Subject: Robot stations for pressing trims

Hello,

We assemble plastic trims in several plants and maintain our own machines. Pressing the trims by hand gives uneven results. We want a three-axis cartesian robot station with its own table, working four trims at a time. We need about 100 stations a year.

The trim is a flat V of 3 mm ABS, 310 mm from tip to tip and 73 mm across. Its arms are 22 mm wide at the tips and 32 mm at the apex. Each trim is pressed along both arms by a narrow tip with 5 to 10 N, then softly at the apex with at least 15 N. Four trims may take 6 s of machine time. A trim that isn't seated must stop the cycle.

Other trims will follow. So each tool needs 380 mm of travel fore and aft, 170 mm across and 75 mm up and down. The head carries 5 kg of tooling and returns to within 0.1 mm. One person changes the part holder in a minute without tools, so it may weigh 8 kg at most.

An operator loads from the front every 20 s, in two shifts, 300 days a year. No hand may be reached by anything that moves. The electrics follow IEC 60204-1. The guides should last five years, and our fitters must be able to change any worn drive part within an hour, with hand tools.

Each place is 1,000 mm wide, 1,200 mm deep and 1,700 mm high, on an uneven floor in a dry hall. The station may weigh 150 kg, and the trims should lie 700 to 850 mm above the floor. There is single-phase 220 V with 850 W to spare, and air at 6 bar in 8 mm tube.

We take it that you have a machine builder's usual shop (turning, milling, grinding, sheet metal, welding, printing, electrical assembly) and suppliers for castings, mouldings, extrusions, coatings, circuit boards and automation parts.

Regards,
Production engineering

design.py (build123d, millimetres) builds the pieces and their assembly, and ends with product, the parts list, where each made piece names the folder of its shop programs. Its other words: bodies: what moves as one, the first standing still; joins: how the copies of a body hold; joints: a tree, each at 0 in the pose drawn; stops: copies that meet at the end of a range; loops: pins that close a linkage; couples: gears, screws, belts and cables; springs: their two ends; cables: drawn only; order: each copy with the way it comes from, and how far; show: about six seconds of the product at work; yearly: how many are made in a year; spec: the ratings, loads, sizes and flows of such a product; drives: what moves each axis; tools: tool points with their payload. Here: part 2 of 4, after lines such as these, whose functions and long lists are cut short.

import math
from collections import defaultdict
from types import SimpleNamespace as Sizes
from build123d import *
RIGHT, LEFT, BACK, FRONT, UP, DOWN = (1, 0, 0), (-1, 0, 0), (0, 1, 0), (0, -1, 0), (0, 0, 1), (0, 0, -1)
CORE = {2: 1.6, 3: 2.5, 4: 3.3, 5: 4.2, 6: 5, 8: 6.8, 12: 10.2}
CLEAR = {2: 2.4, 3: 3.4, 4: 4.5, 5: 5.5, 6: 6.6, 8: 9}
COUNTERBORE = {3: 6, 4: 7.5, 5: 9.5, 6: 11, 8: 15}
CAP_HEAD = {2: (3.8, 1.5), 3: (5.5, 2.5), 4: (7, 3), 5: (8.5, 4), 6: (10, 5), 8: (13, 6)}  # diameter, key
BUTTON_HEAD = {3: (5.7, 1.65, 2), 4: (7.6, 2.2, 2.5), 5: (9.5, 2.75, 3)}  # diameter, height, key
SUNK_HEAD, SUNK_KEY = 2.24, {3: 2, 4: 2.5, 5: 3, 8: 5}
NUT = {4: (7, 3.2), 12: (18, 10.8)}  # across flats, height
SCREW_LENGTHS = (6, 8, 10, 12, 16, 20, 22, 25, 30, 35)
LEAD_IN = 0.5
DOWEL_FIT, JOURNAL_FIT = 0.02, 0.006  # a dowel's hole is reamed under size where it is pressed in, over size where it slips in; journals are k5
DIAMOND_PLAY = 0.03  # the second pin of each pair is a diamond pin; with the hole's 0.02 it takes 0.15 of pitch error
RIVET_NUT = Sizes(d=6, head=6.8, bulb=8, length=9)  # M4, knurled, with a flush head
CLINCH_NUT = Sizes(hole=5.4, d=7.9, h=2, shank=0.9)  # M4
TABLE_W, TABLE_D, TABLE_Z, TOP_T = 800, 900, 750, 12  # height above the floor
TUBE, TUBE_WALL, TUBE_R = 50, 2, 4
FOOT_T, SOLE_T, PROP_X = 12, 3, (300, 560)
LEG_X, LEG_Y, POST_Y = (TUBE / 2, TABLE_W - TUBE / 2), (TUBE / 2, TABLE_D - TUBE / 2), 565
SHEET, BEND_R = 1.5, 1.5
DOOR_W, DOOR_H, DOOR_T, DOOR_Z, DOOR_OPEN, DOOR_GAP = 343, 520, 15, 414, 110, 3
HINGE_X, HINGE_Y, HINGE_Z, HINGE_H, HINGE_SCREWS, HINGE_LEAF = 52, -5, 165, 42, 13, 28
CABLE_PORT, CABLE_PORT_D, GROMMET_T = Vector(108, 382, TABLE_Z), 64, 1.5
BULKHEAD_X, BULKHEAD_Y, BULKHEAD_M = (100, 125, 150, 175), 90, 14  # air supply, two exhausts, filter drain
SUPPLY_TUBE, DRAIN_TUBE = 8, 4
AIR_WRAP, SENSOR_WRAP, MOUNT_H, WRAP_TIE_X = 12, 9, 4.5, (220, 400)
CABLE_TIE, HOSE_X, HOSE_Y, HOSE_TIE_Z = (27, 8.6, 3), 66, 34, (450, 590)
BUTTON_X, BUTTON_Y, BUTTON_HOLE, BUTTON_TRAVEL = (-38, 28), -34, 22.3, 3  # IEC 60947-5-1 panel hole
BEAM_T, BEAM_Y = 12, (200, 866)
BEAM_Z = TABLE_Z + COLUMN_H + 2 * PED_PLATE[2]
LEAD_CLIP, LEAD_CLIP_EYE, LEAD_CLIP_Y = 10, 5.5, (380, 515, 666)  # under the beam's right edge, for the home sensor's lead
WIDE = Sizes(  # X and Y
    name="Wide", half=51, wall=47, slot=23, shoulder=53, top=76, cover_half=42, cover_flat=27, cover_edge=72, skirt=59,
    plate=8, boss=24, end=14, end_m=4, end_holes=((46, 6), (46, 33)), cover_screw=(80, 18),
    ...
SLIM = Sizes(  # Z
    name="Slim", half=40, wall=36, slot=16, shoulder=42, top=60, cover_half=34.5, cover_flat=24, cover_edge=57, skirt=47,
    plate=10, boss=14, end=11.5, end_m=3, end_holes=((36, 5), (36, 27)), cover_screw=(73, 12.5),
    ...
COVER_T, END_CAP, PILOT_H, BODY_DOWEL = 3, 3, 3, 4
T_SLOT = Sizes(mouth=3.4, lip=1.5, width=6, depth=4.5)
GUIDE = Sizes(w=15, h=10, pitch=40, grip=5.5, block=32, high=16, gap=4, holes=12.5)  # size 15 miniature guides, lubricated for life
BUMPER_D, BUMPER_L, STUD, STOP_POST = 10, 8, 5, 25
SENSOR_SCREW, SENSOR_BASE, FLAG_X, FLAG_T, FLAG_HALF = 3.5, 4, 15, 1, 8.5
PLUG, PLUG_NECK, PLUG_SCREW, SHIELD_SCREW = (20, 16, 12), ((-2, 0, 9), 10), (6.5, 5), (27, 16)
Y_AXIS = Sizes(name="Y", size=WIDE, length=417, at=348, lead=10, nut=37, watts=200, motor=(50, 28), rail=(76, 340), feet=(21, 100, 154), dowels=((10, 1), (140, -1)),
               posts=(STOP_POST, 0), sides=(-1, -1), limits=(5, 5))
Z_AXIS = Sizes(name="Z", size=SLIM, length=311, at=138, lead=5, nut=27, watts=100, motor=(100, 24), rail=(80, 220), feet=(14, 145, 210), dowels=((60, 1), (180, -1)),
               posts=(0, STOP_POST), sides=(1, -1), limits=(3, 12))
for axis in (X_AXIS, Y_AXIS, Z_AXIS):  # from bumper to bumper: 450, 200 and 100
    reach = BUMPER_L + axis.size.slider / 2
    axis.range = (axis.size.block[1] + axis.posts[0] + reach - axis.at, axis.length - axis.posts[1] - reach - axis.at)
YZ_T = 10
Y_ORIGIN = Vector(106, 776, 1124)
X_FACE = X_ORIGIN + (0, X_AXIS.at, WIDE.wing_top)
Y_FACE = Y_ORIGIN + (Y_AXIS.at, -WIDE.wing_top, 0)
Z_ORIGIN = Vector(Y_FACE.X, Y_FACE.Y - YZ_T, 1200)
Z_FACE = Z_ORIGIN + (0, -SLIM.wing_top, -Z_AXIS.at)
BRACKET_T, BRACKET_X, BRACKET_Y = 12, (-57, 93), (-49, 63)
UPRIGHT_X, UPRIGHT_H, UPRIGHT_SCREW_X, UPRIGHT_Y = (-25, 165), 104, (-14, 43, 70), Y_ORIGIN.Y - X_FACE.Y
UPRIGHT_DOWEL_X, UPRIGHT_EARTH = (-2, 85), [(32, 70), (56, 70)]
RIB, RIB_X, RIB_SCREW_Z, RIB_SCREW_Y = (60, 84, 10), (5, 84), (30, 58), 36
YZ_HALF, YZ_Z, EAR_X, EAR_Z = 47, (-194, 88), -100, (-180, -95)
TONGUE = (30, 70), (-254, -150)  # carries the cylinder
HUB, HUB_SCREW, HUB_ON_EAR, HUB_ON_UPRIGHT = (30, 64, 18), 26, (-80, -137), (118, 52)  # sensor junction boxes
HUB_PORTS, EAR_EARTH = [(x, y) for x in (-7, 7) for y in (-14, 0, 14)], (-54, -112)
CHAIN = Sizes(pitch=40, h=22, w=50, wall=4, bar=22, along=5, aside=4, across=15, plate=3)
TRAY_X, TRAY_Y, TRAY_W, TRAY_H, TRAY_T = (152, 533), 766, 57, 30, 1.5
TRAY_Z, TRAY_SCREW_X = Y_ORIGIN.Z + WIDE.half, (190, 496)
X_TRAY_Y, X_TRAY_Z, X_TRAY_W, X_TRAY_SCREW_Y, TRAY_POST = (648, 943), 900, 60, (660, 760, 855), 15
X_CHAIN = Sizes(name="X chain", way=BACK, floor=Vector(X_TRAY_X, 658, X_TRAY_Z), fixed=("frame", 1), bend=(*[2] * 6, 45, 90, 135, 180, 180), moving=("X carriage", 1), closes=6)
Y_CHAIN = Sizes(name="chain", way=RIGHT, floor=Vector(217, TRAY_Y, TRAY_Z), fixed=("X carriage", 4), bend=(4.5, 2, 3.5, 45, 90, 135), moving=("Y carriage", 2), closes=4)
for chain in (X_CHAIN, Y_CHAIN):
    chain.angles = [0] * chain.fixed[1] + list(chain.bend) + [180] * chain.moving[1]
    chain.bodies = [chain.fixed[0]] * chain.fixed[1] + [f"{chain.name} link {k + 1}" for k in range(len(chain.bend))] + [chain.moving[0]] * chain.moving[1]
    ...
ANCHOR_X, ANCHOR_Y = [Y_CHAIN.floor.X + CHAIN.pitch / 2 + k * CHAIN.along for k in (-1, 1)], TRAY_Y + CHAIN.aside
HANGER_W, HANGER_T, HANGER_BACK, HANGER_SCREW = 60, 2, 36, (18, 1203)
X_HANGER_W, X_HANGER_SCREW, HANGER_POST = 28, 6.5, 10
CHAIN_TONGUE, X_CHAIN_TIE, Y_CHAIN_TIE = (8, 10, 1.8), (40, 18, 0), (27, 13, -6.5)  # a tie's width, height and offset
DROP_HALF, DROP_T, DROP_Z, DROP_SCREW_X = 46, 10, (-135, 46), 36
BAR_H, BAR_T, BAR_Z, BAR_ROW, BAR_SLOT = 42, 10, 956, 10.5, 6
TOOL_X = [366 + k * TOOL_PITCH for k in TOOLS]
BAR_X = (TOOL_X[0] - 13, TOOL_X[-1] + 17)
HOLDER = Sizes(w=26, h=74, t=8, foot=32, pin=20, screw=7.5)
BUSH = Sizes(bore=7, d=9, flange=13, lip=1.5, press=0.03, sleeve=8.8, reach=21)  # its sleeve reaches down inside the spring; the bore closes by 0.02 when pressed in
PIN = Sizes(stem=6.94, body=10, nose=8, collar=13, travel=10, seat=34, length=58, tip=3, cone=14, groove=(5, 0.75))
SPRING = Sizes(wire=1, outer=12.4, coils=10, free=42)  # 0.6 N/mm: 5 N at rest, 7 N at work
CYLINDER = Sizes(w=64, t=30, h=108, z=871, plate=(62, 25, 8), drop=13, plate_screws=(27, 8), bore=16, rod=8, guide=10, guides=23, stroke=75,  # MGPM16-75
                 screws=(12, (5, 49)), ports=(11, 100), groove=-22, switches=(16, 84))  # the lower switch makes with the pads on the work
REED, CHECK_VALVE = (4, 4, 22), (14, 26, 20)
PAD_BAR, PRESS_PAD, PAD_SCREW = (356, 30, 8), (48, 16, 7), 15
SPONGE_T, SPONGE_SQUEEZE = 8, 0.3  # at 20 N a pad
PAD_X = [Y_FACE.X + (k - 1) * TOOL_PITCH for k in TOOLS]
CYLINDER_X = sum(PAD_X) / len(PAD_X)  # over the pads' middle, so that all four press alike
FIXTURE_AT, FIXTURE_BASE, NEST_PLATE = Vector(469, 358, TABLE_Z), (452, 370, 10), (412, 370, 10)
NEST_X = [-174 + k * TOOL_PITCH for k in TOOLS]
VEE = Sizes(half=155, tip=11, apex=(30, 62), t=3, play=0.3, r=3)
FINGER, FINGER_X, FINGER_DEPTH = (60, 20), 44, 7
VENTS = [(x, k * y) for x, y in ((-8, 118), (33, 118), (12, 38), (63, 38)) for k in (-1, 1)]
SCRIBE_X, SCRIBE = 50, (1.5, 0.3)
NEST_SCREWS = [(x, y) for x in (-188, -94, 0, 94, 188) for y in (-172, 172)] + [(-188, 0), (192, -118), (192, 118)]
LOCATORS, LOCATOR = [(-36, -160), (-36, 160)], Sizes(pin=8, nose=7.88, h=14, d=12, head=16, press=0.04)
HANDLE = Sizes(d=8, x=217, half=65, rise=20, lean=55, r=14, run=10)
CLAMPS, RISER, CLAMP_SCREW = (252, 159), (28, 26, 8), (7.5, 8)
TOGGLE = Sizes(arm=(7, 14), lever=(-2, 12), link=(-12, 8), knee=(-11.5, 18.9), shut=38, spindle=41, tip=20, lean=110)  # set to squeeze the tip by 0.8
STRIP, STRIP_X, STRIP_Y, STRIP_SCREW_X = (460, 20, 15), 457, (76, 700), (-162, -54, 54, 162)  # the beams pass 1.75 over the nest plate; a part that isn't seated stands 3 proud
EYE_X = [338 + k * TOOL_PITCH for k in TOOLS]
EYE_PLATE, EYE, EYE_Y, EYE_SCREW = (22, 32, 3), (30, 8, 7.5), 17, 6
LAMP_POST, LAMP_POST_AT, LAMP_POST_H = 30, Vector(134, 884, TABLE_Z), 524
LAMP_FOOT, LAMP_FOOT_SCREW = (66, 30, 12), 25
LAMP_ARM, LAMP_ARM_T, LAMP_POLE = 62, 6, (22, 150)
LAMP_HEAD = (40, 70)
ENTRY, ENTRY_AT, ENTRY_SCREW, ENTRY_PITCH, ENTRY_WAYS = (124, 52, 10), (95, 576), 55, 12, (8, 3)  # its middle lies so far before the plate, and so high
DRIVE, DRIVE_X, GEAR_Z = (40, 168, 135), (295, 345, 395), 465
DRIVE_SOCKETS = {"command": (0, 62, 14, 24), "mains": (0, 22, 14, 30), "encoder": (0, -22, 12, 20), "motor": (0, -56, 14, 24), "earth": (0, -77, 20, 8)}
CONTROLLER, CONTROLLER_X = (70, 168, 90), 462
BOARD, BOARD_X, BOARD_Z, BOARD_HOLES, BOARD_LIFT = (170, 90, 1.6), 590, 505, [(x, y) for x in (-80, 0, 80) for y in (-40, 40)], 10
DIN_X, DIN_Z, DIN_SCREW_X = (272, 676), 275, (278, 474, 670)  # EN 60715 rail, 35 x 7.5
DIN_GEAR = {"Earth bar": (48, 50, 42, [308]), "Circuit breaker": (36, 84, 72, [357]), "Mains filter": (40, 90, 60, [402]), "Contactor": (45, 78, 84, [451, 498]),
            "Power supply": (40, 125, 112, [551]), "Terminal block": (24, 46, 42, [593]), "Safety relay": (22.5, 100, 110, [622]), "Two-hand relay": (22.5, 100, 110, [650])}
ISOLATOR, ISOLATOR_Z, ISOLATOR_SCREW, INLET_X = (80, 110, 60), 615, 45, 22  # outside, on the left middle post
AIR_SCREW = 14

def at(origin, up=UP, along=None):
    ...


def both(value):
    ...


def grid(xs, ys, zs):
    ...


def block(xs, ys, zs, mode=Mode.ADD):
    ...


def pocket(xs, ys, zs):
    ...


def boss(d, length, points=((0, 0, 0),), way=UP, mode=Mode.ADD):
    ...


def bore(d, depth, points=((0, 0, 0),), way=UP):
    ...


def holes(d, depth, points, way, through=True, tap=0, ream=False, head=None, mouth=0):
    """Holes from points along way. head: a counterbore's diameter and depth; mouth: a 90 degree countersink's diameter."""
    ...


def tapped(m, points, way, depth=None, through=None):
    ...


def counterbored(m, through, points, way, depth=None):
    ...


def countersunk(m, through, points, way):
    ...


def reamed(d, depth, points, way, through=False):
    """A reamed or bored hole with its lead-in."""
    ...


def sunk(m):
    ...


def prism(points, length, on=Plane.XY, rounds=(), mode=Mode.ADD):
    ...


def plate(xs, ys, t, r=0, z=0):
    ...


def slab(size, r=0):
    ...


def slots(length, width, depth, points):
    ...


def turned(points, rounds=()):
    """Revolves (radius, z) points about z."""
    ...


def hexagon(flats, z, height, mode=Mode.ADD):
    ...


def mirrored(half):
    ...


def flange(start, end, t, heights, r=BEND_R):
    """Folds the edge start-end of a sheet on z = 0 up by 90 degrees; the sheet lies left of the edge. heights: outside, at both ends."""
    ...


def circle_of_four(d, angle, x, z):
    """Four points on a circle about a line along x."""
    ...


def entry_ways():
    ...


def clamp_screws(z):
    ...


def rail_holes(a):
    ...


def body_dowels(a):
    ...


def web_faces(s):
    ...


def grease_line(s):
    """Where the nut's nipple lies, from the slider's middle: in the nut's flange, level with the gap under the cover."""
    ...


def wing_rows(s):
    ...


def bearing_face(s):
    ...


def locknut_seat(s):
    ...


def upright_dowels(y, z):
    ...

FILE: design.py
def make_bracket_upright():
    start, middle = Y_ORIGIN.X - X_FACE.X, Y_ORIGIN.Z - X_FACE.Z - BRACKET_T
    with BuildPart() as p:
        block(UPRIGHT_X, (0, BRACKET_T), (0, UPRIGHT_H))
        holes(CLEAR[WIDE.foot_m], BRACKET_T, grid([start + x for x in Y_AXIS.feet], 0, [middle + z for z in both(WIDE.foot_y)]), BACK)
        reamed(WIDE.wing_dowel + DOWEL_FIT, BRACKET_T, [(start + spot.X, 0, middle + spot.Y) for spot in body_dowels(Y_AXIS)], BACK, True)
        counterbored(5, BRACKET_T, grid(RIB_X, 0, RIB_SCREW_Z), BACK)
        spots = grid(HUB_ON_UPRIGHT[0], 0, [HUB_ON_UPRIGHT[1] + z for z in both(HUB_SCREW)]) + [Vector(x, 0, z) for x, z in UPRIGHT_EARTH]
        tapped(4, spots, BACK, through=BRACKET_T)
        tapped(6, grid(UPRIGHT_SCREW_X, BRACKET_T / 2, 0), UP)
        reamed(WIDE.wing_dowel - DOWEL_FIT, 6, upright_dowels(0, 0), UP)
    return p.part


def make_bracket_rib():
    w, h, t = RIB
    with BuildPart() as p:
        prism([(0, 0), (w, 0), (w, 16), (12, h), (0, h)], t, Plane.YZ.offset(-t / 2))
        tapped(5, grid(0, 0, RIB_SCREW_Z), BACK)
        tapped(5, grid(0, RIB_SCREW_Y, 0), UP)
    return p.part


# ---- Head: plates lie with x to the right and y up, and face the operator with +z ----
def make_yz_plate():
    (inside, outside), (low, high) = TONGUE
    corners = [(-YZ_HALF, YZ_Z[0]), (inside, YZ_Z[0]), (inside, low), (outside, low), (outside, high), (YZ_HALF, high)]
    corners += [(YZ_HALF, YZ_Z[1]), (-YZ_HALF, YZ_Z[1]), (-YZ_HALF, EAR_Z[1]), (EAR_X, EAR_Z[1]), (EAR_X, EAR_Z[0]), (-YZ_HALF, EAR_Z[0])]
    with BuildPart() as p:
        prism(corners, YZ_T, rounds=[(9, [(-YZ_HALF, z) for z in EAR_Z] + [(inside, YZ_Z[0]), (YZ_HALF, high)])])
        counterbored(WIDE.wing_m, YZ_T, grid(WIDE.wing_x, wing_rows(WIDE), YZ_T), DOWN)
        reamed(WIDE.wing_dowel + DOWEL_FIT, YZ_T, grid(0, wing_rows(WIDE), 0), UP, True)
        counterbored(SLIM.foot_m, YZ_T, grid(both(SLIM.foot_y), [Z_ORIGIN.Z - Y_FACE.Z - x for x in Z_AXIS.feet], 0), UP)
        reamed(SLIM.wing_dowel + DOWEL_FIT, YZ_T, [(spot.Y, Z_ORIGIN.Z - Y_FACE.Z - spot.X, YZ_T) for spot in body_dowels(Z_AXIS)], DOWN, True)
        spots = grid([Y_CHAIN.end.X - Y_FACE.X + x for x in both(HANGER_SCREW[0])], HANGER_SCREW[1] - Y_FACE.Z, 0) + [Vector(EAR_EARTH)]
        spots += grid([CYLINDER_X - Y_FACE.X + x for x in both(CYLINDER.screws[0])], [CYLINDER.z - Y_FACE.Z + z for z in CYLINDER.screws[1]], 0)
        tapped(4, spots + grid(HUB_ON_EAR[0], [HUB_ON_EAR[1] + z for z in both(HUB_SCREW)], 0), UP, through=YZ_T)
    return p.part


def make_drop_plate():
    with BuildPart() as p:
        plate(both(DROP_HALF), DROP_Z, DROP_T, 2)
        counterbored(SLIM.wing_m, DROP_T, grid(wing_rows(SLIM), SLIM.wing_x, DROP_T), DOWN)
        reamed(SLIM.wing_dowel + DOWEL_FIT, DROP_T, grid(wing_rows(SLIM), 0, 0), UP, True)
        tapped(5, grid(both(DROP_SCREW_X), [BAR_Z - Z_FACE.Z + z for z in both(BAR_ROW)], DROP_T), DOWN, through=DROP_T)
    return p.part


def make_tool_bar():
    spots = grid(both(DROP_SCREW_X), both(BAR_ROW), BAR_T)
    with BuildPart() as p:
        plate([x - Z_FACE.X for x in BAR_X], both(BAR_H / 2), BAR_T, 2)
        slots(BAR_SLOT + CLEAR[5], CLEAR[5], BAR_T, spots)  # the slots line the pins up with the nests
        slots(BAR_SLOT + COUNTERBORE[5], COUNTERBORE[5], sunk(5), spots)
        tapped(4, grid([x - Z_FACE.X + dx for x in TOOL_X for dx in both(HOLDER.screw)], both(BAR_ROW), BAR_T), DOWN, through=BAR_T)
    return p.part


def make_tool_holder():
    """Origin on the pin's axis, under the foot."""
    h = HOLDER
    face, toe = h.pin - h.t, h.pin - h.foot
    with BuildPart() as p:
        prism([(toe, 0), (h.pin, 0), (h.pin, h.h), (face, h.h), (face, h.t), (toe, h.t)], h.w, Plane.YZ.offset(-h.w / 2))
        counterbored(4, h.t, grid(both(h.screw), face, [h.h - BAR_H / 2 + z for z in both(BAR_ROW)]), BACK)
        reamed(BUSH.d, h.t, grid(0, 0, h.t), DOWN, True)
    return p.part


def make_pin_bush():
    """It guides the stem over 30 mm, about as much as the tip stands out below it."""
    r, sleeve, outer, top = BUSH.bore / 2, BUSH.sleeve / 2, (BUSH.d + BUSH.press) / 2, HOLDER.t + BUSH.lip
    with BuildPart() as p:
        turned([(r, -BUSH.reach), (sleeve - 0.3, -BUSH.reach), (sleeve, 0.3 - BUSH.reach), (sleeve, 0.5), (outer, 1), (outer, HOLDER.t), (BUSH.flange / 2, HOLDER.t), (BUSH.flange / 2, top), (r, top)])
    return p.part


def make_press_pin():
    stem, body, nose, collar, clip = PIN.stem / 2, PIN.body / 2, PIN.nose / 2, PIN.collar / 2, HOLDER.t + BUSH.lip
    (groove, width), tip, shoulder = PIN.groove, (PIN.tip / 2, -PIN.length), -BUSH.reach - PIN.travel
    with BuildPart() as p:
        turned([(0, -PIN.length), tip, (nose, PIN.cone - PIN.length), (nose, -PIN.seat - 3), (collar, -PIN.seat - 3), (collar, -PIN.seat),
                (body, -PIN.seat), (body, shoulder), (stem, shoulder), (stem, clip), (groove / 2, clip), (groove / 2, clip + width), (stem, clip + width),
                (stem, clip + 2.5), (stem - LEAD_IN, clip + 3), (0, clip + 3)], [(PIN.tip / 2, [tip])])
    return p.part


def make_pin_spring():
    with BuildPart() as p:
        boss(SPRING.outer, PIN.seat)
        bore(SPRING.outer - 2 * SPRING.wire, PIN.seat)
    return p.part


def make_pad_bar():
    """Origin under the cylinder."""
    t = PAD_BAR[2]
    with BuildPart() as p:
        slab(PAD_BAR)
        tapped(4, grid([x - CYLINDER_X + dx for x in PAD_X for dx in both(PAD_SCREW)], 0, 0), UP, through=t)
        counterbored(5, t, grid(*map(both, CYLINDER.plate_screws), 0), UP)  # the pads partly cover these heads
    return p.part


def make_press_pad():
    with BuildPart() as p:
        slab(PRESS_PAD, 6)
        counterbored(4, PRESS_PAD[2], grid(both(PAD_SCREW), 0, 0), UP)
    return p.part


def make_pad_sponge():
    with BuildPart() as p:
        slab((*PRESS_PAD[:2], SPONGE_T), 6)
        bore(COUNTERBORE[4], SPONGE_T, grid(both(PAD_SCREW), 0, 0))
    return p.part


def tray(length, width, right_wall):
    flat = width / 2 - TRAY_T - BEND_R
    plate((0, length), both(flat), TRAY_T)
    flange((length, flat), (0, flat), TRAY_T, (TRAY_H, TRAY_H))
    flange((0, -flat), (length, -flat), TRAY_T, (right_wall, right_wall))


def make_chain_tray():
    with BuildPart() as p:
        tray(TRAY_X[1] - TRAY_X[0], TRAY_W, TRAY_H)
        bore(CLEAR[4], TRAY_T, grid([x - TRAY_X[0] for x in (*TRAY_SCREW_X, *ANCHOR_X)], CHAIN.aside, 0))
    return p.part


def make_x_chain_tray():
    """It hangs by its tall wall on three posts in the beam's edge."""
    start, row = X_TRAY_Y[0], BEAM_Z + BEAM_T / 2 - X_TRAY_Z
    with BuildPart() as p:
        tray(X_TRAY_Y[1] - start, X_TRAY_W, row + 7)
        bore(CLEAR[4], TRAY_T, grid([y - start for y in X_TRAY_SCREW_Y], -X_TRAY_W / 2, row), BACK)
        bore(CLEAR[4], TRAY_T, grid(X_CHAIN.floor.Y + CHAIN.pitch / 2 - start, both(CHAIN.across), 0))
    return p.part


def make_x_chain_bracket():
    """Origin on the chain's moving end."""
    face, row, half = X_FACE.X + BRACKET_X[0] - HANGER_POST - X_CHAIN.end.X, X_FACE.Z + BRACKET_T / 2 - X_CHAIN.end.Z, X_HANGER_W / 2
    with BuildPart() as p:
        plate((-CHAIN.w / 2, face - 2 * HANGER_T), both(half), HANGER_T)
        flange((face - 2 * HANGER_T, -half), (face - 2 * HANGER_T, half), HANGER_T, (row + 7, row + 7), HANGER_T)
        bore(CLEAR[4], HANGER_T, grid(both(CHAIN.across), 0, 0))
        bore(CLEAR[4], HANGER_T, grid(face, both(X_HANGER_SCREW), row), LEFT)
    return p.part


def make_chain_bracket():
    """Lies on its top face; origin over the chain's moving end, y toward the head."""
    front, half, drop = TRAY_Y - Y_FACE.Y, HANGER_W / 2, Y_CHAIN.end.Z + HANGER_T - HANGER_SCREW[1]
    with BuildPart() as p:
        plate(both(half), (-HANGER_BACK, front - 2 * HANGER_T), HANGER_T)
        flange((half, front - 2 * HANGER_T), (-half, front - 2 * HANGER_T), HANGER_T, (drop + 10, drop + 10), HANGER_T)
        bore(CLEAR[4], HANGER_T, grid(0, both(CHAIN.across), 0))
        bore(CLEAR[4], HANGER_T, grid(both(HANGER_SCREW[0]), front, drop), FRONT)
    return p.part


# ---- Fixture ----
def vee(x, z, play, mode):
    """The outline of a workpiece, or with play that of its nest."""
    tip, half = VEE.tip + play, VEE.half + play
    corners = [(x - tip, -half), (x + tip, -half), (x + VEE.apex[1] + play, 0), (x + tip, half), (x - tip, half), (x + VEE.apex[0] - play, 0)]
    prism(corners, VEE.t, Plane.XY.offset(z), [(VEE.r + play, corners)], mode)


def make_fixture_base():
    t = FIXTURE_BASE[2]
    with BuildPart() as p:
        slab(FIXTURE_BASE, 3)
        tapped(3, [(x, y, 0) for x, y in NEST_SCREWS], UP, through=t)
        reamed(LOCATOR.d, t, [(x, y, t) for x, y in LOCATORS], DOWN, True)
        countersunk(4, t, grid(both(HANDLE.x), both(HANDLE.half), 0), UP)
    return p.part


def make_nest_plate():
    t = NEST_PLATE[2]
    with BuildPart() as p:
        slab(NEST_PLATE, 8)
        for x in NEST_X:
            vee(x, t - VEE.t, VEE.play, Mode.SUBTRACT)
            pocket([x + SCRIBE_X + dx for dx in both(SCRIBE[0] / 2)], both(NEST_PLATE[1] / 2), (t - SCRIBE[1], t))  # setting line
        slots(*FINGER, FINGER_DEPTH, grid([x + FINGER_X for x in NEST_X], 0, t))
        holes(5, t, [(x + dx, y, t) for x in NEST_X for dx, y in VENTS], DOWN)
        counterbored(3, t, [(x, y, t) for x, y in NEST_SCREWS], DOWN)
        bore(LOCATOR.head + 1, t, LOCATORS)
    return p.part


def make_locating_bush():
    r, outer, head, t = LOCATOR.pin / 2, (LOCATOR.d + LOCATOR.press) / 2, LOCATOR.head / 2, FIXTURE_BASE[2]
    top = t + NEST_PLATE[2] - 1
    with BuildPart() as p:
        turned([(r + LEAD_IN, 0.5), (outer - LEAD_IN, 0.5), (outer, 1), (outer, t), (head, t), (head, top), (r, top), (r, 1)])
    return p.part


def make_locating_pin():
    """Its nose has 0.1 of play in the pressed bush, which takes up the tolerance of the two pins' spacing."""
    shank, nose = (LOCATOR.pin + LOCATOR.press) / 2, LOCATOR.nose / 2
    with BuildPart() as p:
        turned([(0, -TOP_T), (shank - LEAD_IN, -TOP_T), (shank, LEAD_IN - TOP_T), (shank, 0), (nose, 0.4), (nose, 5), (nose - 1.5, LOCATOR.h), (0, LOCATOR.h)])
    return p.part


def make_handle():
    """Two upright legs that lean out toward +x into the grip."""
    h = HANDLE
    lean = Vector(UP).rotate(Axis.Y, h.lean)
    foot, knee = Vector(0, -h.half, 0), Vector(0, -h.half, h.rise)
    slope = knee + (h.r, 0, 0) + Vector(-h.r, 0, 0).rotate(Axis.Y, h.lean)
    corner = slope + lean * h.run
    grip = corner + lean * h.r + (0, h.r, 0)
    with BuildPart() as p:
        with BuildLine() as path:
            Line(foot, knee)
            TangentArc(knee, slope, tangent=UP)
            Line(slope, corner)
            TangentArc(corner, grip, tangent=lean)
            mirror(about=Plane.XZ)
            Line(grip, (grip.X, -grip.Y, grip.Z))
        with BuildSketch(Plane(foot)):
            Circle(h.d / 2)
        sweep(path=path.wire())
        tapped(4, grid(0, both(h.half), 0), UP, 12)
    return p.part


def make_clamp_riser():
    with BuildPart() as p:
        slab(RISER, 1)
        holes(CLEAR[4], RISER[2], clamp_screws(RISER[2]), DOWN)
    return p.part


def make_sensor_strip():
    length, w, h = STRIP
    with BuildPart() as p:
        prism(mirrored([(w / 2, 0), (w / 2, 4), (w / 2 - 3, 4), (w / 2 - 3, h - 4), (w / 2, h - 4), (w / 2, h)]), length, Plane.YZ.offset(-length / 2))
        counterbored(4, h, grid(STRIP_SCREW_X, 0, h), DOWN)
        tapped(3, grid([x - STRIP_X for x in EYE_X], 0, h), DOWN, through=h)
    return p.part


def make_sensor_plate():
    w, length, t = EYE_PLATE
    with BuildPart() as p:
        plate(both(w / 2), (-STRIP[1] / 2, length - STRIP[1] / 2), t, 1)
        countersunk(3, t, grid(0, 0, t), DOWN)
        tapped(2, grid(both(EYE_SCREW), EYE_Y, t), DOWN, through=t)
    return p.part


# ---- Signal lamp ----
def make_lamp_post():
    half = LAMP_POST / 2
    slot = mirrored([(4, half), (4, half - 2.2), (8, half - 2.2), (8, half - 4.5), (3.8, half - 8.5)])
    with BuildPart() as p:
        with BuildSketch():
            RectangleRounded(LAMP_POST, LAMP_POST, 2)
            with PolarLocations(0, 4):
                Polygon(*slot[::-1], align=None, mode=Mode.SUBTRACT)
            Circle(CORE[8] / 2, mode=Mode.SUBTRACT)
        extrude(amount=LAMP_POST_H)
        tapped(8, grid(0, 0, 0), UP)
        tapped(8, grid(0, 0, LAMP_POST_H), DOWN)
    return p.part


def make_lamp_foot():
    with BuildPart() as p:
        slab(LAMP_FOOT)
        countersunk(8, LAMP_FOOT[2], grid(0, 0, 0), UP)
        holes(CLEAR[6], LAMP_FOOT[2], grid(both(LAMP_FOOT_SCREW), 0, 0), UP)
    return p.part


def make_lamp_arm():
    with BuildPart() as p:
        plate(both(17), (-LAMP_ARM - 17, 16), LAMP_ARM_T, 5)
        bore(CLEAR[8], LAMP_ARM_T)
        bore(LAMP_POLE[0] + 0.4, LAMP_ARM_T, grid(0, -LAMP_ARM, 0))
    return p.part


def make_io_board():
    with BuildPart() as p:
        slab(BOARD)
        bore(3.2, BOARD[2], BOARD_HOLES)
    return p.part


# ---- Bought parts: fasteners ----
def make_cap_screw(m, length):
    d, key = CAP_HEAD[m]
    with BuildPart() as p:
        turned([(0, -length), (0.4 * m, -length), (m / 2, 0.1 * m - length), (m / 2, 0), (d / 2, 0), (d / 2, 0.9 * m), (0.45 * d, m), (0, m)])
        hexagon(key, 0.45 * m, m, Mode.SUBTRACT)
    return p.part


def make_button_screw(m, length):
    d, h, key = BUTTON_HEAD[m]
    with BuildPart() as p:
        turned([(0, -length), (0.4 * m, -length), (m / 2, 0.1 * m - length), (m / 2, 0), (d / 2, 0), (d / 2, 0.15 * h), (0.45 * d, 0.4 * h), (0.22 * d, h), (0, h)])
        hexagon(key, 0.4 * h, h, Mode.SUBTRACT)
    return p.part


def make_countersunk_screw(m, length):
    r = SUNK_HEAD * m / 2
    with BuildPart() as p:
        turned([(0, -length), (0.4 * m, -length), (m / 2, 0.1 * m - length), (m / 2, m / 2 - r), (r, 0), (0, 0)])
        hexagon(SUNK_KEY[m], -0.44 * m, m, Mode.SUBTRACT)
    return p.part


def make_nut(m, flats=None, height=None):
    flats, height = (flats, height) if flats else NUT[m]
    with BuildPart() as p:
        hexagon(flats, 0, height)
        bore(m, height)
    return p.part


def make_ring(inside, outside, height):
    with BuildPart() as p:
        boss(outside, height)
        bore(inside, height)
    return p.part


def make_clip(groove, outside, t):
    with BuildPart() as p:
        boss(outside, t)
        bore(groove, t)
        pocket((0, outside), both(0.3 * groove), (0, t))
    return p.part


def make_dowel(d, length):
    with BuildPart() as p:
        boss(d, length)
        chamfer(p.edges().filter_by(GeomType.CIRCLE), LEAD_IN)
    return p.part


def make_diamond_pin(d, length, shank):
    """Its nose bears on two lands only, across the line x to the round pin."""
    with BuildPart() as p:
        boss(d - DIAMOND_PLAY, length)
        chamfer(p.edges().filter_by(GeomType.CIRCLE), LEAD_IN)
        prism(mirrored([(d / 12, -d / 2), (0.35 * d, 0), (d / 12, d / 2)]), length, mode=Mode.INTERSECT)
        add(make_dowel(d, shank))
    return p.part


def make_clinch_nut():
    with BuildPart() as p:
        boss(CLINCH_NUT.d, CLINCH_NUT.h)
        boss(CLINCH_NUT.hole, CLINCH_NUT.shank, way=DOWN)
        bore(4, CLINCH_NUT.h + CLINCH_NUT.shank, grid(0, 0, -CLINCH_NUT.shank))
    return p.part


def make_rivet_nut():
    """As set, with its bulb behind the wall."""
    r, head, bulb, n = RIVET_NUT.d / 2, RIVET_NUT.head / 2, RIVET_NUT.bulb / 2, RIVET_NUT.length
    with BuildPart() as p:
        turned([(2, 0), (head, 0), (r, r - head), (r, -TUBE_WALL), (bulb, -TUBE_WALL), (bulb, -TUBE_WALL - 1), (r, -TUBE_WALL - 1), (r, -n), (2, -n)])
    return p.part


def make_standoff(m, flats, length):
    with BuildPart() as p:
        hexagon(flats, 0, length)
        boss(m, STUD, way=DOWN)
        bore(m, 7, grid(0, 0, length), DOWN)
    return p.part


def make_bumper():
    with BuildPart() as p:
        boss(BUMPER_D, BUMPER_L)
        fillet(p.edges().sort_by(Axis.Z)[-1], 1)
        boss(4, STUD, way=DOWN)
    return p.part


def make_levelling_foot():
    with BuildPart() as p:
        turned([(0, SOLE_T), (30, SOLE_T), (30, 7), (12, 16), (6, 16), (6, 85), (0, 85)])
        hexagon(17, 16, 8)
    return p.part


def make_foot_sole():
    with BuildPart() as p:
        boss(58, SOLE_T)
    return p.part


# ---- Bought parts: drive train ----
def make_bearing_ring(size, outer):
    inside, outside, width = size
    race = inside + 0.32 * (outside - inside)
    with BuildPart() as p:
        boss(outside if outer else race, width)
        bore(race + 0.6 if outer else inside, width)
        chamfer([e for e in p.edges().filter_by(GeomType.CIRCLE) if min(abs(2 * e.radius - d) for d in (inside, outside)) < 0.01], 0.3)
    return p.part


def make_rail(a):
    start, length = a.rail
    w = GUIDE.w / 2
    with BuildPart() as p:
        prism(mirrored([(w, 0), (w, 6), (w - 1, 7), (w, 8), (w, GUIDE.h)]), length, Plane.YZ.offset(start))
        holes(3.5, GUIDE.h, grid(rail_holes(a), 0, GUIDE.h), DOWN, head=(6, GUIDE.h - GUIDE.grip))
    return p.part


def guide_block_holes(s):
    return grid(both(s.guide_holes), both(GUIDE.holes), GUIDE.high)


def make_guide_block(s):
    length, width, w = s.guide_length, GUIDE.block, GUIDE.w / 2 + 0.03
    half = [(width / 2, GUIDE.high), (width / 2, GUIDE.gap), (w, GUIDE.gap), (w, 6), (w - 1, 7), (w, 8), (w, GUIDE.h + 0.3)]
    with BuildPart() as p:
        prism(mirrored(half), length, Plane.YZ.offset(-length / 2))
        bore(3, 4, guide_block_holes(s), DOWN)
    return p.part


def make_ball_screw(a):
    """Along z: coupling stub, locknut thread and fixed journal, ball track, floating journal with its circlip groove."""
    s = a.size
    stub, nut, fixed, track, free = s.stub[0] / 2, s.fixed[0] / 2, (s.fixed[0] + JOURNAL_FIT) / 2, s.screw / 2, (s.floating[0] + JOURNAL_FIT) / 2
    thread, shoulder, clip = locknut_seat(s) - s.locknut[1] - 2, bearing_face(s) + 2 * s.fixed[2], a.length + s.floating[2]
    groove, land = s.circlip[0] / 2, clip + s.circlip[2] + 0.1
    with BuildPart() as p:
        turned([(0, s.stub[1]), (stub - LEAD_IN, s.stub[1]), (stub, s.stub[1] + LEAD_IN), (stub, thread), (nut - LEAD_IN, thread), (nut, thread + LEAD_IN),
                (nut, bearing_face(s) - 1), (fixed, bearing_face(s)), (fixed, shoulder), (track, shoulder), (track, a.length - 3), (free + 1.5, a.length - 3), (free + 1.5, a.length),
                (free, a.length), (free, clip), (groove, clip), (groove, land), (free, land), (free, land + 1), (free - 0.3, land + 1.3), (0, land + 1.3)])
    return p.part


def make_ball_nut(a):
    s = a.size
    d, flats, t = s.flange
    with BuildPart() as p:
        boss(d, t, way=LEFT)
        block((-t, 0), both(d), both(flats / 2), Mode.INTERSECT)
        boss(s.nut - 0.02, a.nut, way=RIGHT)
        boss(6, web_faces(s)[0] - d / 2 + 1, grid(-t / 2, 2 - d / 2, grease_line(s)[1] - s.axis), FRONT)  # grease nipple
        bore(s.screw + 0.1, t + a.nut, grid(-t, 0, 0), RIGHT)
        bore(CLEAR[s.nut_m], t, circle_of_four(*s.nut_holes, 0, 0) + (grid(0, both(s.nut_holes[0] / 2), 0) if s is WIDE else []), LEFT)
    return p.part


def make_coupling(s):
    """Two slit clamp hubs and a middle ring, with two disc packs that take offset as well as tilt; the motor's side is at z = 0."""
    d, length = s.coupling[0], s.coupling[2] - s.coupling[1]
    hub = 0.35 * length
    with BuildPart() as p:
        boss(d, hub, grid(0, 0, (0, length - hub)))
        boss(d - 5, length)
        boss(d, 0.15 * length, grid(0, 0, 0.425 * length))
        bore(s.shaft[0], length / 2)
        bore(s.stub[0], length)
        for z in (0, length - hub):
            pocket((0, d), both(0.5), (z, z + hub))
        m, spots = coupling_screws(s)
        bore(CAP_HEAD[m][0] + 0.4, d, spots, BACK)
        bore(CLEAR[m], spots[0].Y, spots, FRONT)
        bore(m, d, spots, FRONT)
    return p.part


def coupling_screws(s):
    d, length = s.coupling[0], s.coupling[2] - s.coupling[1]
    return s.end_m - 1, grid((d + s.shaft[0]) / 4, 3, (0.17 * length, 0.83 * length))


def motor_flange(s):
    return s.motor / 10


def motor_sockets(a):
    """Where power, encoder and, on Z, brake plug in."""
    body, cap = a.motor
    spots = (-body + 18, -body - cap / 2) if a.size is WIDE else (-45, -body - cap / 2, -78)
    return grid(spots, 0, -a.size.motor / 2)


def plug_screws(z):
    return grid(PLUG_SCREW[0], both(PLUG_SCREW[1]), z)


def motor_screws(a):
    """Where the M2 screws of plugs and rear shield go in, each with its way."""
    plugs = [socket + (spot.X, spot.Y, 0) for socket in motor_sockets(a) for spot in plug_screws(0)]
    shield = [spot for y, z in (SHIELD_SCREW, SHIELD_SCREW[::-1]) for spot in grid(-a.motor[0], both(y), both(z))]
    return [(plugs, UP)] + [(shield, RIGHT)] * (a.size is WIDE)


def make_motor(a):
    """Case, stator and encoder, on Z with the brake; the flange faces +x, the sockets -z."""
    s, (body, cap) = a.size, a.motor
    half, t = s.motor / 2, motor_flange(s)
    notch = s.motor_circle / math.sqrt(8) - s.motor_m
    square = mirrored([(half, -half), (half, half)])
    with BuildPart() as p:
        if s is WIDE:
            boss(s.motor - 2, cap, grid(-body, 0, 0), LEFT)
        else:
            prism(mirrored([(half - 9, -half), (half, 9 - half), (half, half - 9), (half - 9, half)]), cap, Plane.YZ.offset(-body - cap))
        fillet(p.faces().sort_by(Axis.X)[0].edges(), s.motor / 20)
        prism(square, body, Plane.YZ.offset(-body), [(3, square)])
        block((-body - cap + 3, -body), both(10), (-half, 0))
        for y in both(1):
            for z in both(1):  # flutes for the flange screws
                pocket((-body - cap, -t), (y * notch, y * s.motor), (z * notch, z * s.motor))
        boss(s.pilot - 0.02, PILOT_H, way=RIGHT)
        boss(9, 5, motor_sockets(a), DOWN)
        for spots, way in motor_screws(a):
            bore(2, 7, spots, way)
        bore(CLEAR[s.motor_m], t, circle_of_four(s.motor_circle, 45, 0, 0), LEFT)
        bore(s.shaft[0] + 0.1, body + PILOT_H + 10, grid(PILOT_H, 0, 0), LEFT)
        bore(half + 1, body - 18, grid(-9, 0, 0), LEFT)
    return p.part


def make_rotor(a):
    s, body = a.size, a.motor[0]
    with BuildPart() as p:
        boss(s.shaft[0], s.shaft[1] + body + 9, grid(s.shaft[1], 0, 0), LEFT)
        chamfer(p.edges().filter_by(GeomType.CIRCLE), LEAD_IN)
        boss(s.motor / 2, body - 18.2, grid(-9.1, 0, 0), LEFT)
    return p.part


def make_motor_plug():
    with BuildPart() as p:
        slab(PLUG, 3)
        with Locations(Pos(PLUG_NECK[0]) * Rot(0, -45, 0)):
            Cylinder(4.2, PLUG_NECK[1], align=(Align.CENTER, Align.CENTER, Align.MIN))
        bore(9, 5)
        bore(CLEAR[2], PLUG[2], plug_screws(0))
    return p.part

# ---- Bought parts: sensors, chain, air ----
def make_slot_sensor():
    """z points out from the module's side, y up it; the flag runs through the fork."""
    with BuildPart() as p:
        plate(both(7), (-4, 7), SENSOR_BASE)
        block(both(4), (4, 20), (0, 13))
        pocket(both(4), (11, 20), (4, 9))
        bore(CLEAR[3], SENSOR_BASE, grid(both(SENSOR_SCREW), 0, 0))
    return p.part


def make_slot_nut():
    with BuildPart() as p:
        block(both(6.5), both(T_SLOT.width / 2 - 0.2), (-T_SLOT.lip - 2.5, -T_SLOT.lip))
        bore(3, T_SLOT.depth, grid(both(SENSOR_SCREW), 0, 0), DOWN)
    return p.part


def make_part_sensor():
    with BuildPart() as p:
        slab(EYE)
        fillet(p.edges().filter_by(Axis.X).group_by(Axis.Z)[-1], 1.8)
        bore(CLEAR[2], EYE[2], grid(both(EYE_SCREW), 0, 0))
        bore(2, 0.5, grid(0, EYE[1] / 2, EYE[2] / 2), FRONT)  # lens
    return p.part


def make_pad_sensor():
    with BuildPart() as p:
        slab((42, 20, 2), 2)
        plate(both(7), (-2, 22), 45, 1.5)  # looks down at the work, past the rear edge of the bar
        bore(CLEAR[4], 2, grid(both(PAD_SCREW), 0, 0))
    return p.part


def make_junction_box():
    with BuildPart() as p:
        slab(HUB, 3)
        boss(8, 4, [(x, y, HUB[2]) for x, y in HUB_PORTS])
        bore(CLEAR[4], HUB[2], grid(0, both(HUB_SCREW), 0))
    return p.part


def make_chain_link(end=False):
    """Eyes at x = 0, pins at the pitch; an end link has a fixing plate, with a tongue for the tie, in place of its cross bars."""
    c = CHAIN
    r, outer, inner, middle = c.h / 2, c.w / 2, c.w / 2 - c.wall, c.pitch / 2
    cheek = c.wall / 2 - 0.15
    with BuildPart() as p:
        for k in both(1):
            block((0, middle), (k * outer, k * (outer - cheek)), both(r))
            boss(c.h, cheek, grid(0, k * outer, 0), (0, -k, 0))
            block((r + 3, c.pitch - r - 3), (k * inner, k * outer), both(r))
            block((middle, c.pitch), (k * inner, k * (inner + cheek)), both(r))
            boss(c.h, cheek, grid(c.pitch, k * inner, 0), (0, k, 0))
            boss(6, c.wall, grid(c.pitch, k * inner, 0), (0, k, 0))
            if not end:
                block((middle - c.bar / 2, middle + c.bar / 2), both(outer), (k * (r - 2), k * r))
        bore(6.2, c.w, grid(0, -outer, 0), BACK)
        if end:
            (length, width, t), root, face = CHAIN_TONGUE, middle + 10, c.plate - r
            block((middle - 10, root), both(outer), (-r, face))
            block((root, root + length), (-width, 0), (face - t, face))
            block((root + length - 2, root + length), (-width, 0), (-r, face))
            bore(CLEAR[4], c.plate, grid([middle + x for x in both(c.along)], c.aside, -r) + grid(middle, both(c.across), -r))
    return p.part


def make_lead_clip():
    """Its eye lies along x."""
    with BuildPart() as p:
        slab((LEAD_CLIP, LEAD_CLIP, 1.5), 1)
        block(both(3), both(2), (0, LEAD_CLIP_EYE))
        boss(6, 6, grid(-3, 0, LEAD_CLIP_EYE), RIGHT)
        bore(3, 6, grid(-3, 0, LEAD_CLIP_EYE), RIGHT)
    return p.part


def make_grommet():
    r, t = CABLE_PORT_D / 2, GROMMET_T
    with BuildPart() as p:
        turned([(r - t, t), (r + t, t), (r + t, 0), (r, 0), (r, -TOP_T), (r + t, -TOP_T), (r, -TOP_T - t), (r - t, -TOP_T - t)])
    return p.part


def make_cable_tie(w=CABLE_TIE[0], h=CABLE_TIE[1], tail=0):
    band = CABLE_TIE[2]
    with BuildPart() as p:
        slab((w + 2, h + 2, band), h / 2)
        with Locations(Location(((w - h) / 2, 0, 0), (0, 0, 135)) if tail else Location()):
            block(both(2), (-h / 2 - 3.7, 0), (0, band))
            if tail:
                block(both(0.5), (-h / 2 - tail, 0), (0, band))
        slots(w, h, band, grid(0, 0, band))
    return p.part


def make_chain_tie(size):
    """It lies round the leads and the tongue of a chain's end."""
    (w, h, _), band = size, CABLE_TIE[2]
    with BuildPart() as p:
        with BuildSketch() as loop:
            RectangleRounded(w + 2, h + 2, 4)
            RectangleRounded(w, h, 3, mode=Mode.SUBTRACT)
        extrude(loop.sketch, band)
        block(both(2), (h / 2, h / 2 + 3.7), (0, band))
    return p.part


def make_wrap_tie(wrap):
    return make_cable_tie(wrap + 2.4, wrap + 0.4)


def make_bulkhead_union(inner_tube):
    with BuildPart() as p:
        boss(BULKHEAD_M, 36, grid(0, 0, -24))
        hexagon(17, 0, 6)
        bore(SUPPLY_TUBE, 18, grid(0, 0, -24))
        bore(inner_tube, 18, grid(0, 0, -6))
    return p.part


def make_cylinder_body():
    c = CYLINDER
    with BuildPart() as p:
        slab((c.w, c.t, c.h), 2)
        bore(c.guide + 0.06, c.h, grid(both(c.guides), 0, 0))
        bore(c.rod + 0.06, 15)
        bore(c.bore, c.stroke + 10, grid(0, 0, 15))
        counterbored(4, c.t, grid(both(c.screws[0]), c.t / 2, c.screws[1]), FRONT)
        boss(9, 8, grid(0, c.t / 2, c.ports), BACK)  # push-in throttles
        pocket([c.groove + x for x in both(REED[0] / 2)], (c.t / 2 - REED[1], c.t / 2), (0, c.h))  # for the switches
    return p.part


def make_cylinder_switch():
    with BuildPart() as p:
        slab(REED, 0.5)
    return p.part


def make_check_valve():
    """It plugs on to the port that lifts, and holds the air in there until the other line is pressed."""
    with BuildPart() as p:
        plate(both(CHECK_VALVE[0] / 2), (-7, CHECK_VALVE[1] - 7), CHECK_VALVE[2], 3)
        bore(9, 6)
    return p.part


def make_cylinder_rods():
    c = CYLINDER
    with BuildPart() as p:
        plate(both(c.plate[0] / 2), both(c.plate[1] / 2), c.plate[2], 2, -c.drop)
        boss(c.guide, c.h + c.drop, grid(both(c.guides), 0, -c.drop))
        boss(c.rod, c.stroke + 15 + c.drop, grid(0, 0, -c.drop))
        boss(c.bore - 0.06, 10, grid(0, 0, c.stroke + 15))
        bore(5, c.plate[2], grid(*map(both, c.plate_screws), -c.drop))
    return p.part


# ---- Bought parts: toggle clamp, drawn open; +x points at the fixture ----
def cheek(points, y0, y1):
    prism(points, abs(y1 - y0), Plane.XZ.offset(-max(y0, y1)))


def rivet(d, spot, y0, y1, mode=Mode.ADD):
    boss(d, abs(y1 - y0), grid(spot[0], min(y0, y1), spot[1]), BACK, mode)


def strap(a, b, width, y0, y1):
    with BuildSketch(Plane.XZ.offset(-max(y0, y1))) as sketch:
        SlotCenterPoint(((a[0] + b[0]) / 2, (a[1] + b[1]) / 2), b, width)
    extrude(sketch.sketch, abs(y1 - y0), dir=FRONT)


def polar(origin, length, angle):
    return (origin[0] + length * math.cos(math.radians(angle)), origin[1] + length * math.sin(math.radians(angle)))


def lever_swing():
    """How far the lever turns on the arm from open to shut."""
    t = TOGGLE
    heading = lambda a, b: math.degrees(math.atan2(b[1] - a[1], b[0] - a[0]))
    crank, rod = math.dist(t.arm, t.lever), math.dist(t.lever, t.knee)
    span = math.dist(t.arm, polar(t.link, math.dist(t.link, t.knee), t.shut))
    shut = math.degrees(math.acos((crank ** 2 + rod ** 2 - span ** 2) / (2 * crank * rod)))
    return round(360 - shut - (heading(t.lever, t.knee) - heading(t.lever, t.arm)), 1)


def make_clamp_base():
    t = TOGGLE
    with BuildPart() as p:
        plate((-17, 12), both(12.5), 1.5, 2)
        for k in both(1):
            cheek([(-17, 0), (11, 0), (11, 15), (9, 18), (5, 18), (-2, 8), (-9, 11), (-17, 14)], k * 3.2, k * 4.3)
        for spot in (t.arm, t.link):
            rivet(2.5, spot, -4.4, 4.4)
        block((t.lever[0] - 1, t.lever[0] + 2), both(1.4), (0, t.lever[1] - 2.5))  # stops the arm when open
        rest = polar(t.link, 2.5, t.shut - 90)
        near, far = polar(rest, 2, t.shut), polar(rest, 6, t.shut)
        cheek([(near[0], 0), (far[0], 0), far, near], -1.4, 1.4)  # and the link just past dead centre when shut
        bore(CLEAR[4], 1.5, clamp_screws(0))
    return p.part


def make_clamp_arm():
    t = TOGGLE
    with BuildPart() as p:
        strap(t.arm, (t.arm[0], t.spindle + 1), 6, -1.5, 1.5)
        strap(t.arm, t.lever, 5, -1.5, 1.5)
        rivet(2.5, t.lever, -3.1, 3.1)
        rivet(2.6, t.arm, -2, 2, Mode.SUBTRACT)
        boss(4, 19, grid(t.tip - 5, 0, t.spindle), LEFT)
        with BuildSketch(*[Plane.YZ.offset(t.arm[0] + x) for x in (-5.5, 3)]) as nuts:  # they set the spindle
            with Locations((0, t.spindle)):
                RegularPolygon(NUT[4][0] / 2, 6, major_radius=False)
        extrude(nuts.sketch, 2.5)
    return p.part


def make_clamp_tip():
    with BuildPart() as p:
        boss(9, 5, grid(TOGGLE.tip, 0, TOGGLE.spindle), LEFT)
        fillet(p.edges().sort_by(Axis.X)[-1], 1.5)
    return p.part


def make_clamp_link():
    t = TOGGLE
    with BuildPart() as p:
        strap(t.link, t.knee, 5, -1.5, 1.5)
        rivet(2.5, t.knee, -3.1, 3.1)
        rivet(2.6, t.link, -2, 2, Mode.SUBTRACT)
    return p.part


def make_clamp_lever():
    t = TOGGLE
    with BuildPart() as p:
        for k in both(1):
            strap(t.lever, t.knee, 4.6, k * 1.6, k * 3.1)
            strap(t.lever, polar(t.lever, 20, t.lean), 5, k * 1.6, k * 3.1)
        strap(polar(t.lever, 17, t.lean), polar(t.lever, 38, t.lean), 4, -1.6, 1.6)
        for spot in (t.lever, t.knee):
            rivet(2.6, spot, -4, 4, Mode.SUBTRACT)
    return p.part


def make_clamp_grip():
    t = TOGGLE
    with BuildPart() as p:
        strap(polar(t.lever, 27.5, t.lean), polar(t.lever, 45, t.lean), 9, -5.5, 5.5)
        fillet(p.edges().filter_by(Axis.Y, reverse=True), 3)
        add(make_clamp_lever(), mode=Mode.SUBTRACT)
    return p.part


def make_workpiece():
    with BuildPart() as p:
        vee(0, 0, 0, Mode.ADD)
    return p.part


def make_tie_mount():
    with BuildPart() as p:
        slab((20, 20, 1.5), 2)
        slab((4, 9, MOUNT_H), 1)
        pocket(both(5), both(2), (1.5, 3.5))
    return p.part


# ---- Bought parts: hinges, buttons, lamp, control gear ----
def make_hinge_frame_leaf():
    """The pin is z; the leaf lies toward -x, on the face y = 5."""
    half, back = HINGE_H / 2, -HINGE_Y
    with BuildPart() as p:
        block((LEG_X[0] - HINGE_X - 8, -5), (back - 2, back), both(half))
        for k in both(1):
            block((-6, 0), (back - 3, back), (k * 8.1, k * half))
            boss(9, half - 8.1, grid(0, 0, k * 8.1), (0, 0, k))
        boss(4, HINGE_H, grid(0, 0, -half))
        face = [polar(polar((0, 0), back - 4, 90 - DOOR_OPEN), length, -DOOR_OPEN) for length in (4.8, 7)]
        prism([(-7, back - 1), (-7, -5), face[1], face[0], (-4, -3.5), (-5, 0), (-5, back - 1)], 12, Plane.XY.offset(-6))  # opening stop
        bore(CLEAR[4], 2, grid(LEG_X[0] - HINGE_X, back, both(HINGE_SCREWS)), FRONT)
    return p.part


def make_hinge_door_leaf():
    back = -HINGE_Y
    with BuildPart() as p:
        block((7.5, HINGE_LEAF + 8), (back - 4.5, back), both(HINGE_H / 2))
        block((0, 8), (back - 4, back - 1), both(8))
        boss(9, 16, grid(0, 0, -8))
        bore(4.06, 16, grid(0, 0, -8))
        bore(4, 4.5, grid(HINGE_LEAF, back, both(HINGE_SCREWS)), FRONT)
    return p.part


def make_button_body(stop=False):
    """22 mm operator with its contact block; the panel's face is z = 0."""
    bezel = [(30, 0), (30, 1.5), (15, 1.5), (15, 14), (11.5, 14)] if stop else [(15, 0), (15, 10), (14, 12), (11.5, 12)]
    with BuildPart() as p:
        turned([(0, -31), (10.5, -31), (10.5, -14), (11, -14), (11, 0), *bezel, (11.5, 4), (4, 4), (4, -4), (7, -4), (7, -6 - BUTTON_TRAVEL), (0, -6 - BUTTON_TRAVEL)])
    return p.part


def make_button_cap(stop=False):
    head = [(11.4, 18), (18, 18), (18, 30), (20, 31), (20, 37), (17, 40), (0, 41)] if stop else [(11.4, 13), (10, 14), (0, 14.5)]
    with BuildPart() as p:
        turned([(0, -6), (6.9, -6), (6.9, -4), (3.95, -4), (3.95, 8), (11.4, 8), *head])
    return p.part


def make_gland():
    with BuildPart() as p:
        turned([(3, -8), (8, -8), (8, 0), (7.6, 0), (7.6, 5.5), (10.6, 5.5), (10.6, 19), (10, 20.1), (7.6, 25), (3, 25)])
        hexagon(19, 0, 3.5)
        bore(6, 4)
    return p.part


def make_signal_lamp():
    (d, length), (head, height) = LAMP_POLE, LAMP_HEAD
    with BuildPart() as p:
        turned([(d / 2 - 2, -36), (d / 2, -36), (d / 2, length), (head / 2, length + 8), (head / 2, length + height - 3), (head / 2 - 3, length + height), (0, length + height), (0, -20), (d / 2 - 2, -20)])
        hexagon(30, LAMP_ARM_T, 10)
    return p.part


def make_control_unit(size, sockets):
    """Book-shaped case with a fixing ear at each end and sockets (x, y, wide, high) in its front."""
    w, h, depth = size
    with BuildPart() as p:
        slab(size, 2)
        slab((w - 6, h + 28, 3), 2)
        bore(CLEAR[4], 3, grid(0, both(h / 2 + 7), 0))
        for x, y, wide, high in sockets:
            block((x - wide / 2, x + wide / 2), (y - high / 2, y + high / 2), (depth, depth + 8))
    return p.part


def make_servo_drive():
    return make_control_unit(DRIVE, DRIVE_SOCKETS.values())


def make_controller():
    return make_control_unit(CONTROLLER, [(18, 62, 16, 14), (18, 28, 12, 30), (18, -4, 12, 11), (-16, 50, 16, 50), (-16, -35, 16, 80), (18, -52, 14, 46)])  # Ethernet, RS-232, USB, axes, sensors, I/O


def make_din_rail():
    with BuildPart() as p:
        prism(mirrored([(13.5, 0), (13.5, 6.5), (17.5, 6.5), (17.5, 7.5), (12.5, 7.5), (12.5, 1)]), DIN_X[1] - DIN_X[0], Plane.YZ)
        bore(CLEAR[4], 1, grid([x - DIN_X[0] for x in DIN_SCREW_X], 0, 0))
    return p.part


def make_din_unit(name):
    w, h, depth, _ = DIN_GEAR[name]
    half = [(17.5, 7.5), (17.5, 6.5), (17, 6.5), (17.6, 4), (h / 2, 4), (h / 2, 0.75 * depth), (h / 4, 0.75 * depth), (h / 4, depth)]
    with BuildPart() as p:
        prism(mirrored(half), w, Plane.YZ.offset(-w / 2))
    return p.part


def make_isolator():
    """In its own housing: the handle faces +z, the inlet screws in from below, the cable leaves by a gland toward +x."""
    w, h, depth = ISOLATOR
    with BuildPart() as p:
        slab(ISOLATOR, 6)
        boss(56, 6, grid(0, 0, depth))
        plate(both(6), both(26), 18, 5, depth + 6)
        boss(20, 20, grid(w / 2, h / 4, depth / 2), RIGHT)
        bore(20, 22, grid(INLET_X, -h / 2, depth / 2), BACK)
        bore(CLEAR[4], depth, grid(0, both(ISOLATOR_SCREW), 0))
        bore(12, depth, grid(0, both(ISOLATOR_SCREW), 3))
    return p.part


def make_entry_plate():
    """A frame round a rubber insert that grips each cable."""
    with BuildPart() as p:
        slab(ENTRY, 5)
        bore(ENTRY_PITCH - 2, ENTRY[2], entry_ways())
        bore(CLEAR[4], ENTRY[2], grid(both(ENTRY_SCREW), 0, 0))
    return p.part


def make_mains_inlet():
    with BuildPart() as p:
        turned([(0, -22), (12, -22), (12, -4), (15, -4), (15, 0), (10, 0), (10, 20), (0, 20)])
    return p.part


def make_air_unit(kind):
    with BuildPart() as p:
        slab((40, 40, 22), 3)
        if kind == "regulator":
            boss(20, 120, grid(0, -70, 11), BACK)  # bowl below, knob above
        elif kind == "valve":
            block(both(9), (20, 55), (0, 22))  # solenoid
        else:
            boss(16, 30)  # the pressure switch's setting knob
        counterbored(4, 22, grid(both(AIR_SCREW), 0, 22), DOWN, 2)
    return p.part


# ---- Assembly: where each copy lies, what it moves with, and the order in which it goes in ----
PLACES, BODIES, JOINS = defaultdict(list), defaultdict(list, frame=[]), []
JOINTS, STOPS, LOOPS, COUPLES, SPRINGS, DRIVES = [], [], [], [], [], []

# Every screw and nut that rides on an axis or lies inside one goes in with medium threadlocker; no join says so


class Bench:
    """A sub-assembly with its own coordinates."""

    def __init__(self, frame=Location(), body="frame"):
        self.frame, self.body, self.steps = frame, body, []

    def point(self, spot):
        return tuple((self.frame * Location(Vector(spot))).position)

    def way(self, way):
        return [round(a - b, 6) for a, b in zip(self.point(way), self.point((0, 0, 0)))]

    def within(self, frame, body=None):
        inner = Bench(self.frame * frame, body or self.body)
        inner.steps = self.steps
        return inner

    def unit(self, parts, way, travel=60, **how):
        names = []
        for piece, place, body in parts:
            PLACES[piece].append(self.frame * (place if isinstance(place, Location) else at(place)))
            names.append(f"{piece}-{len(PLACES[piece])}")
            BODIES[body or self.body].append(names[-1])
        self.steps.append({"put": names, **(how or {"from": self.way(way), "travel": travel})})
        return names

    def put(self, piece, places, way=UP, travel=60, body=None, **how):
        many = isinstance(places, list)
        names = self.unit([(piece, place, body) for place in (places if many else [places])], way, travel, **how)
        return names if many else names[0]

    def along(self, piece, spots, way, travel=30, body=None, **how):
        """Round parts that come in along their own axis."""
        return self.put(piece, [at(spot, way) for spot in spots], way, travel, body, **how)

    def screw(self, kind, m, length, spots, way, body=None, **how):
        length = min(SCREW_LENGTHS, key=lambda stock: abs(stock - length))
        return self.along(f"{kind} screw M{m}x{length}", spots, way, length + 10, body, **how)

    def sink(self, m, through, spots, way, body=None):
        """Cap screws in the counterbores of a plate, two diameters deep in what lies under it."""
        return self.screw("Cap", m, through - sunk(m) + 2 * m - 0.7, [Vector(s) - Vector(way) * sunk(m) for s in spots], way, body)

    def dowel(self, d, length, pair, way, into, depth=6):
        """A round pin and a diamond pin, pressed in."""
        first, second = (Vector(spot) - Vector(way) * depth for spot in pair)
        for kind, spot in (("Dowel", first), ("Diamond pin", second)):
            join(self.put(f"{kind} {d}x{length}", at(spot, way, tuple(second - first)), way, 20), into, "press")

    def mount(self, name, other, way=UP, travel=150, **how):
        self.steps += [{"group": name, "steps": other.steps}, {"put": ["@" + name], **(how or {"from": self.way(way), "travel": travel})}]


def join(these, those, how):
    JOINS.extend([a, b, how] for a in (these if isinstance(these, list) else [these]) for b in (those if isinstance(those, list) else [those]))


def joint(name, kind, on, moves, spot, way, span=None, ends=(), **more):
    JOINTS.append({"name": name, "type": kind, "on": on, "moves": moves, "at": list(spot), "axis": list(way), **({"range": list(span)} if span else {}), **more})
    STOPS.extend({"joint": name, "at": value, "between": list(pair)} for value, pair in zip(span or (), ends))


def earth(b, place, length=6):
    """A screw of its own for each earth lead, on a spot left bare of paint and anodising."""
    b = b.within(place)
    b.put("Toothed washer", (0, 0, 0), travel=20)
    b.put("Earth lug", (0, 0, 0.5), travel=20)
    b.screw("Button", 4, length, grid(0, 0, 1.5), UP)


def tie_down(b, wrap, place, under):
    b = b.within(place)
    mount = b.put("Tie mount", (0, 0, 0), travel=20)
    join(mount, under, "glue")
    join(b.put(f"Cable tie {wrap}", at((0, -CABLE_TIE[2] / 2, MOUNT_H + wrap / 2 - 0.8), BACK, UP), in_place="tied"), mount, "tie")
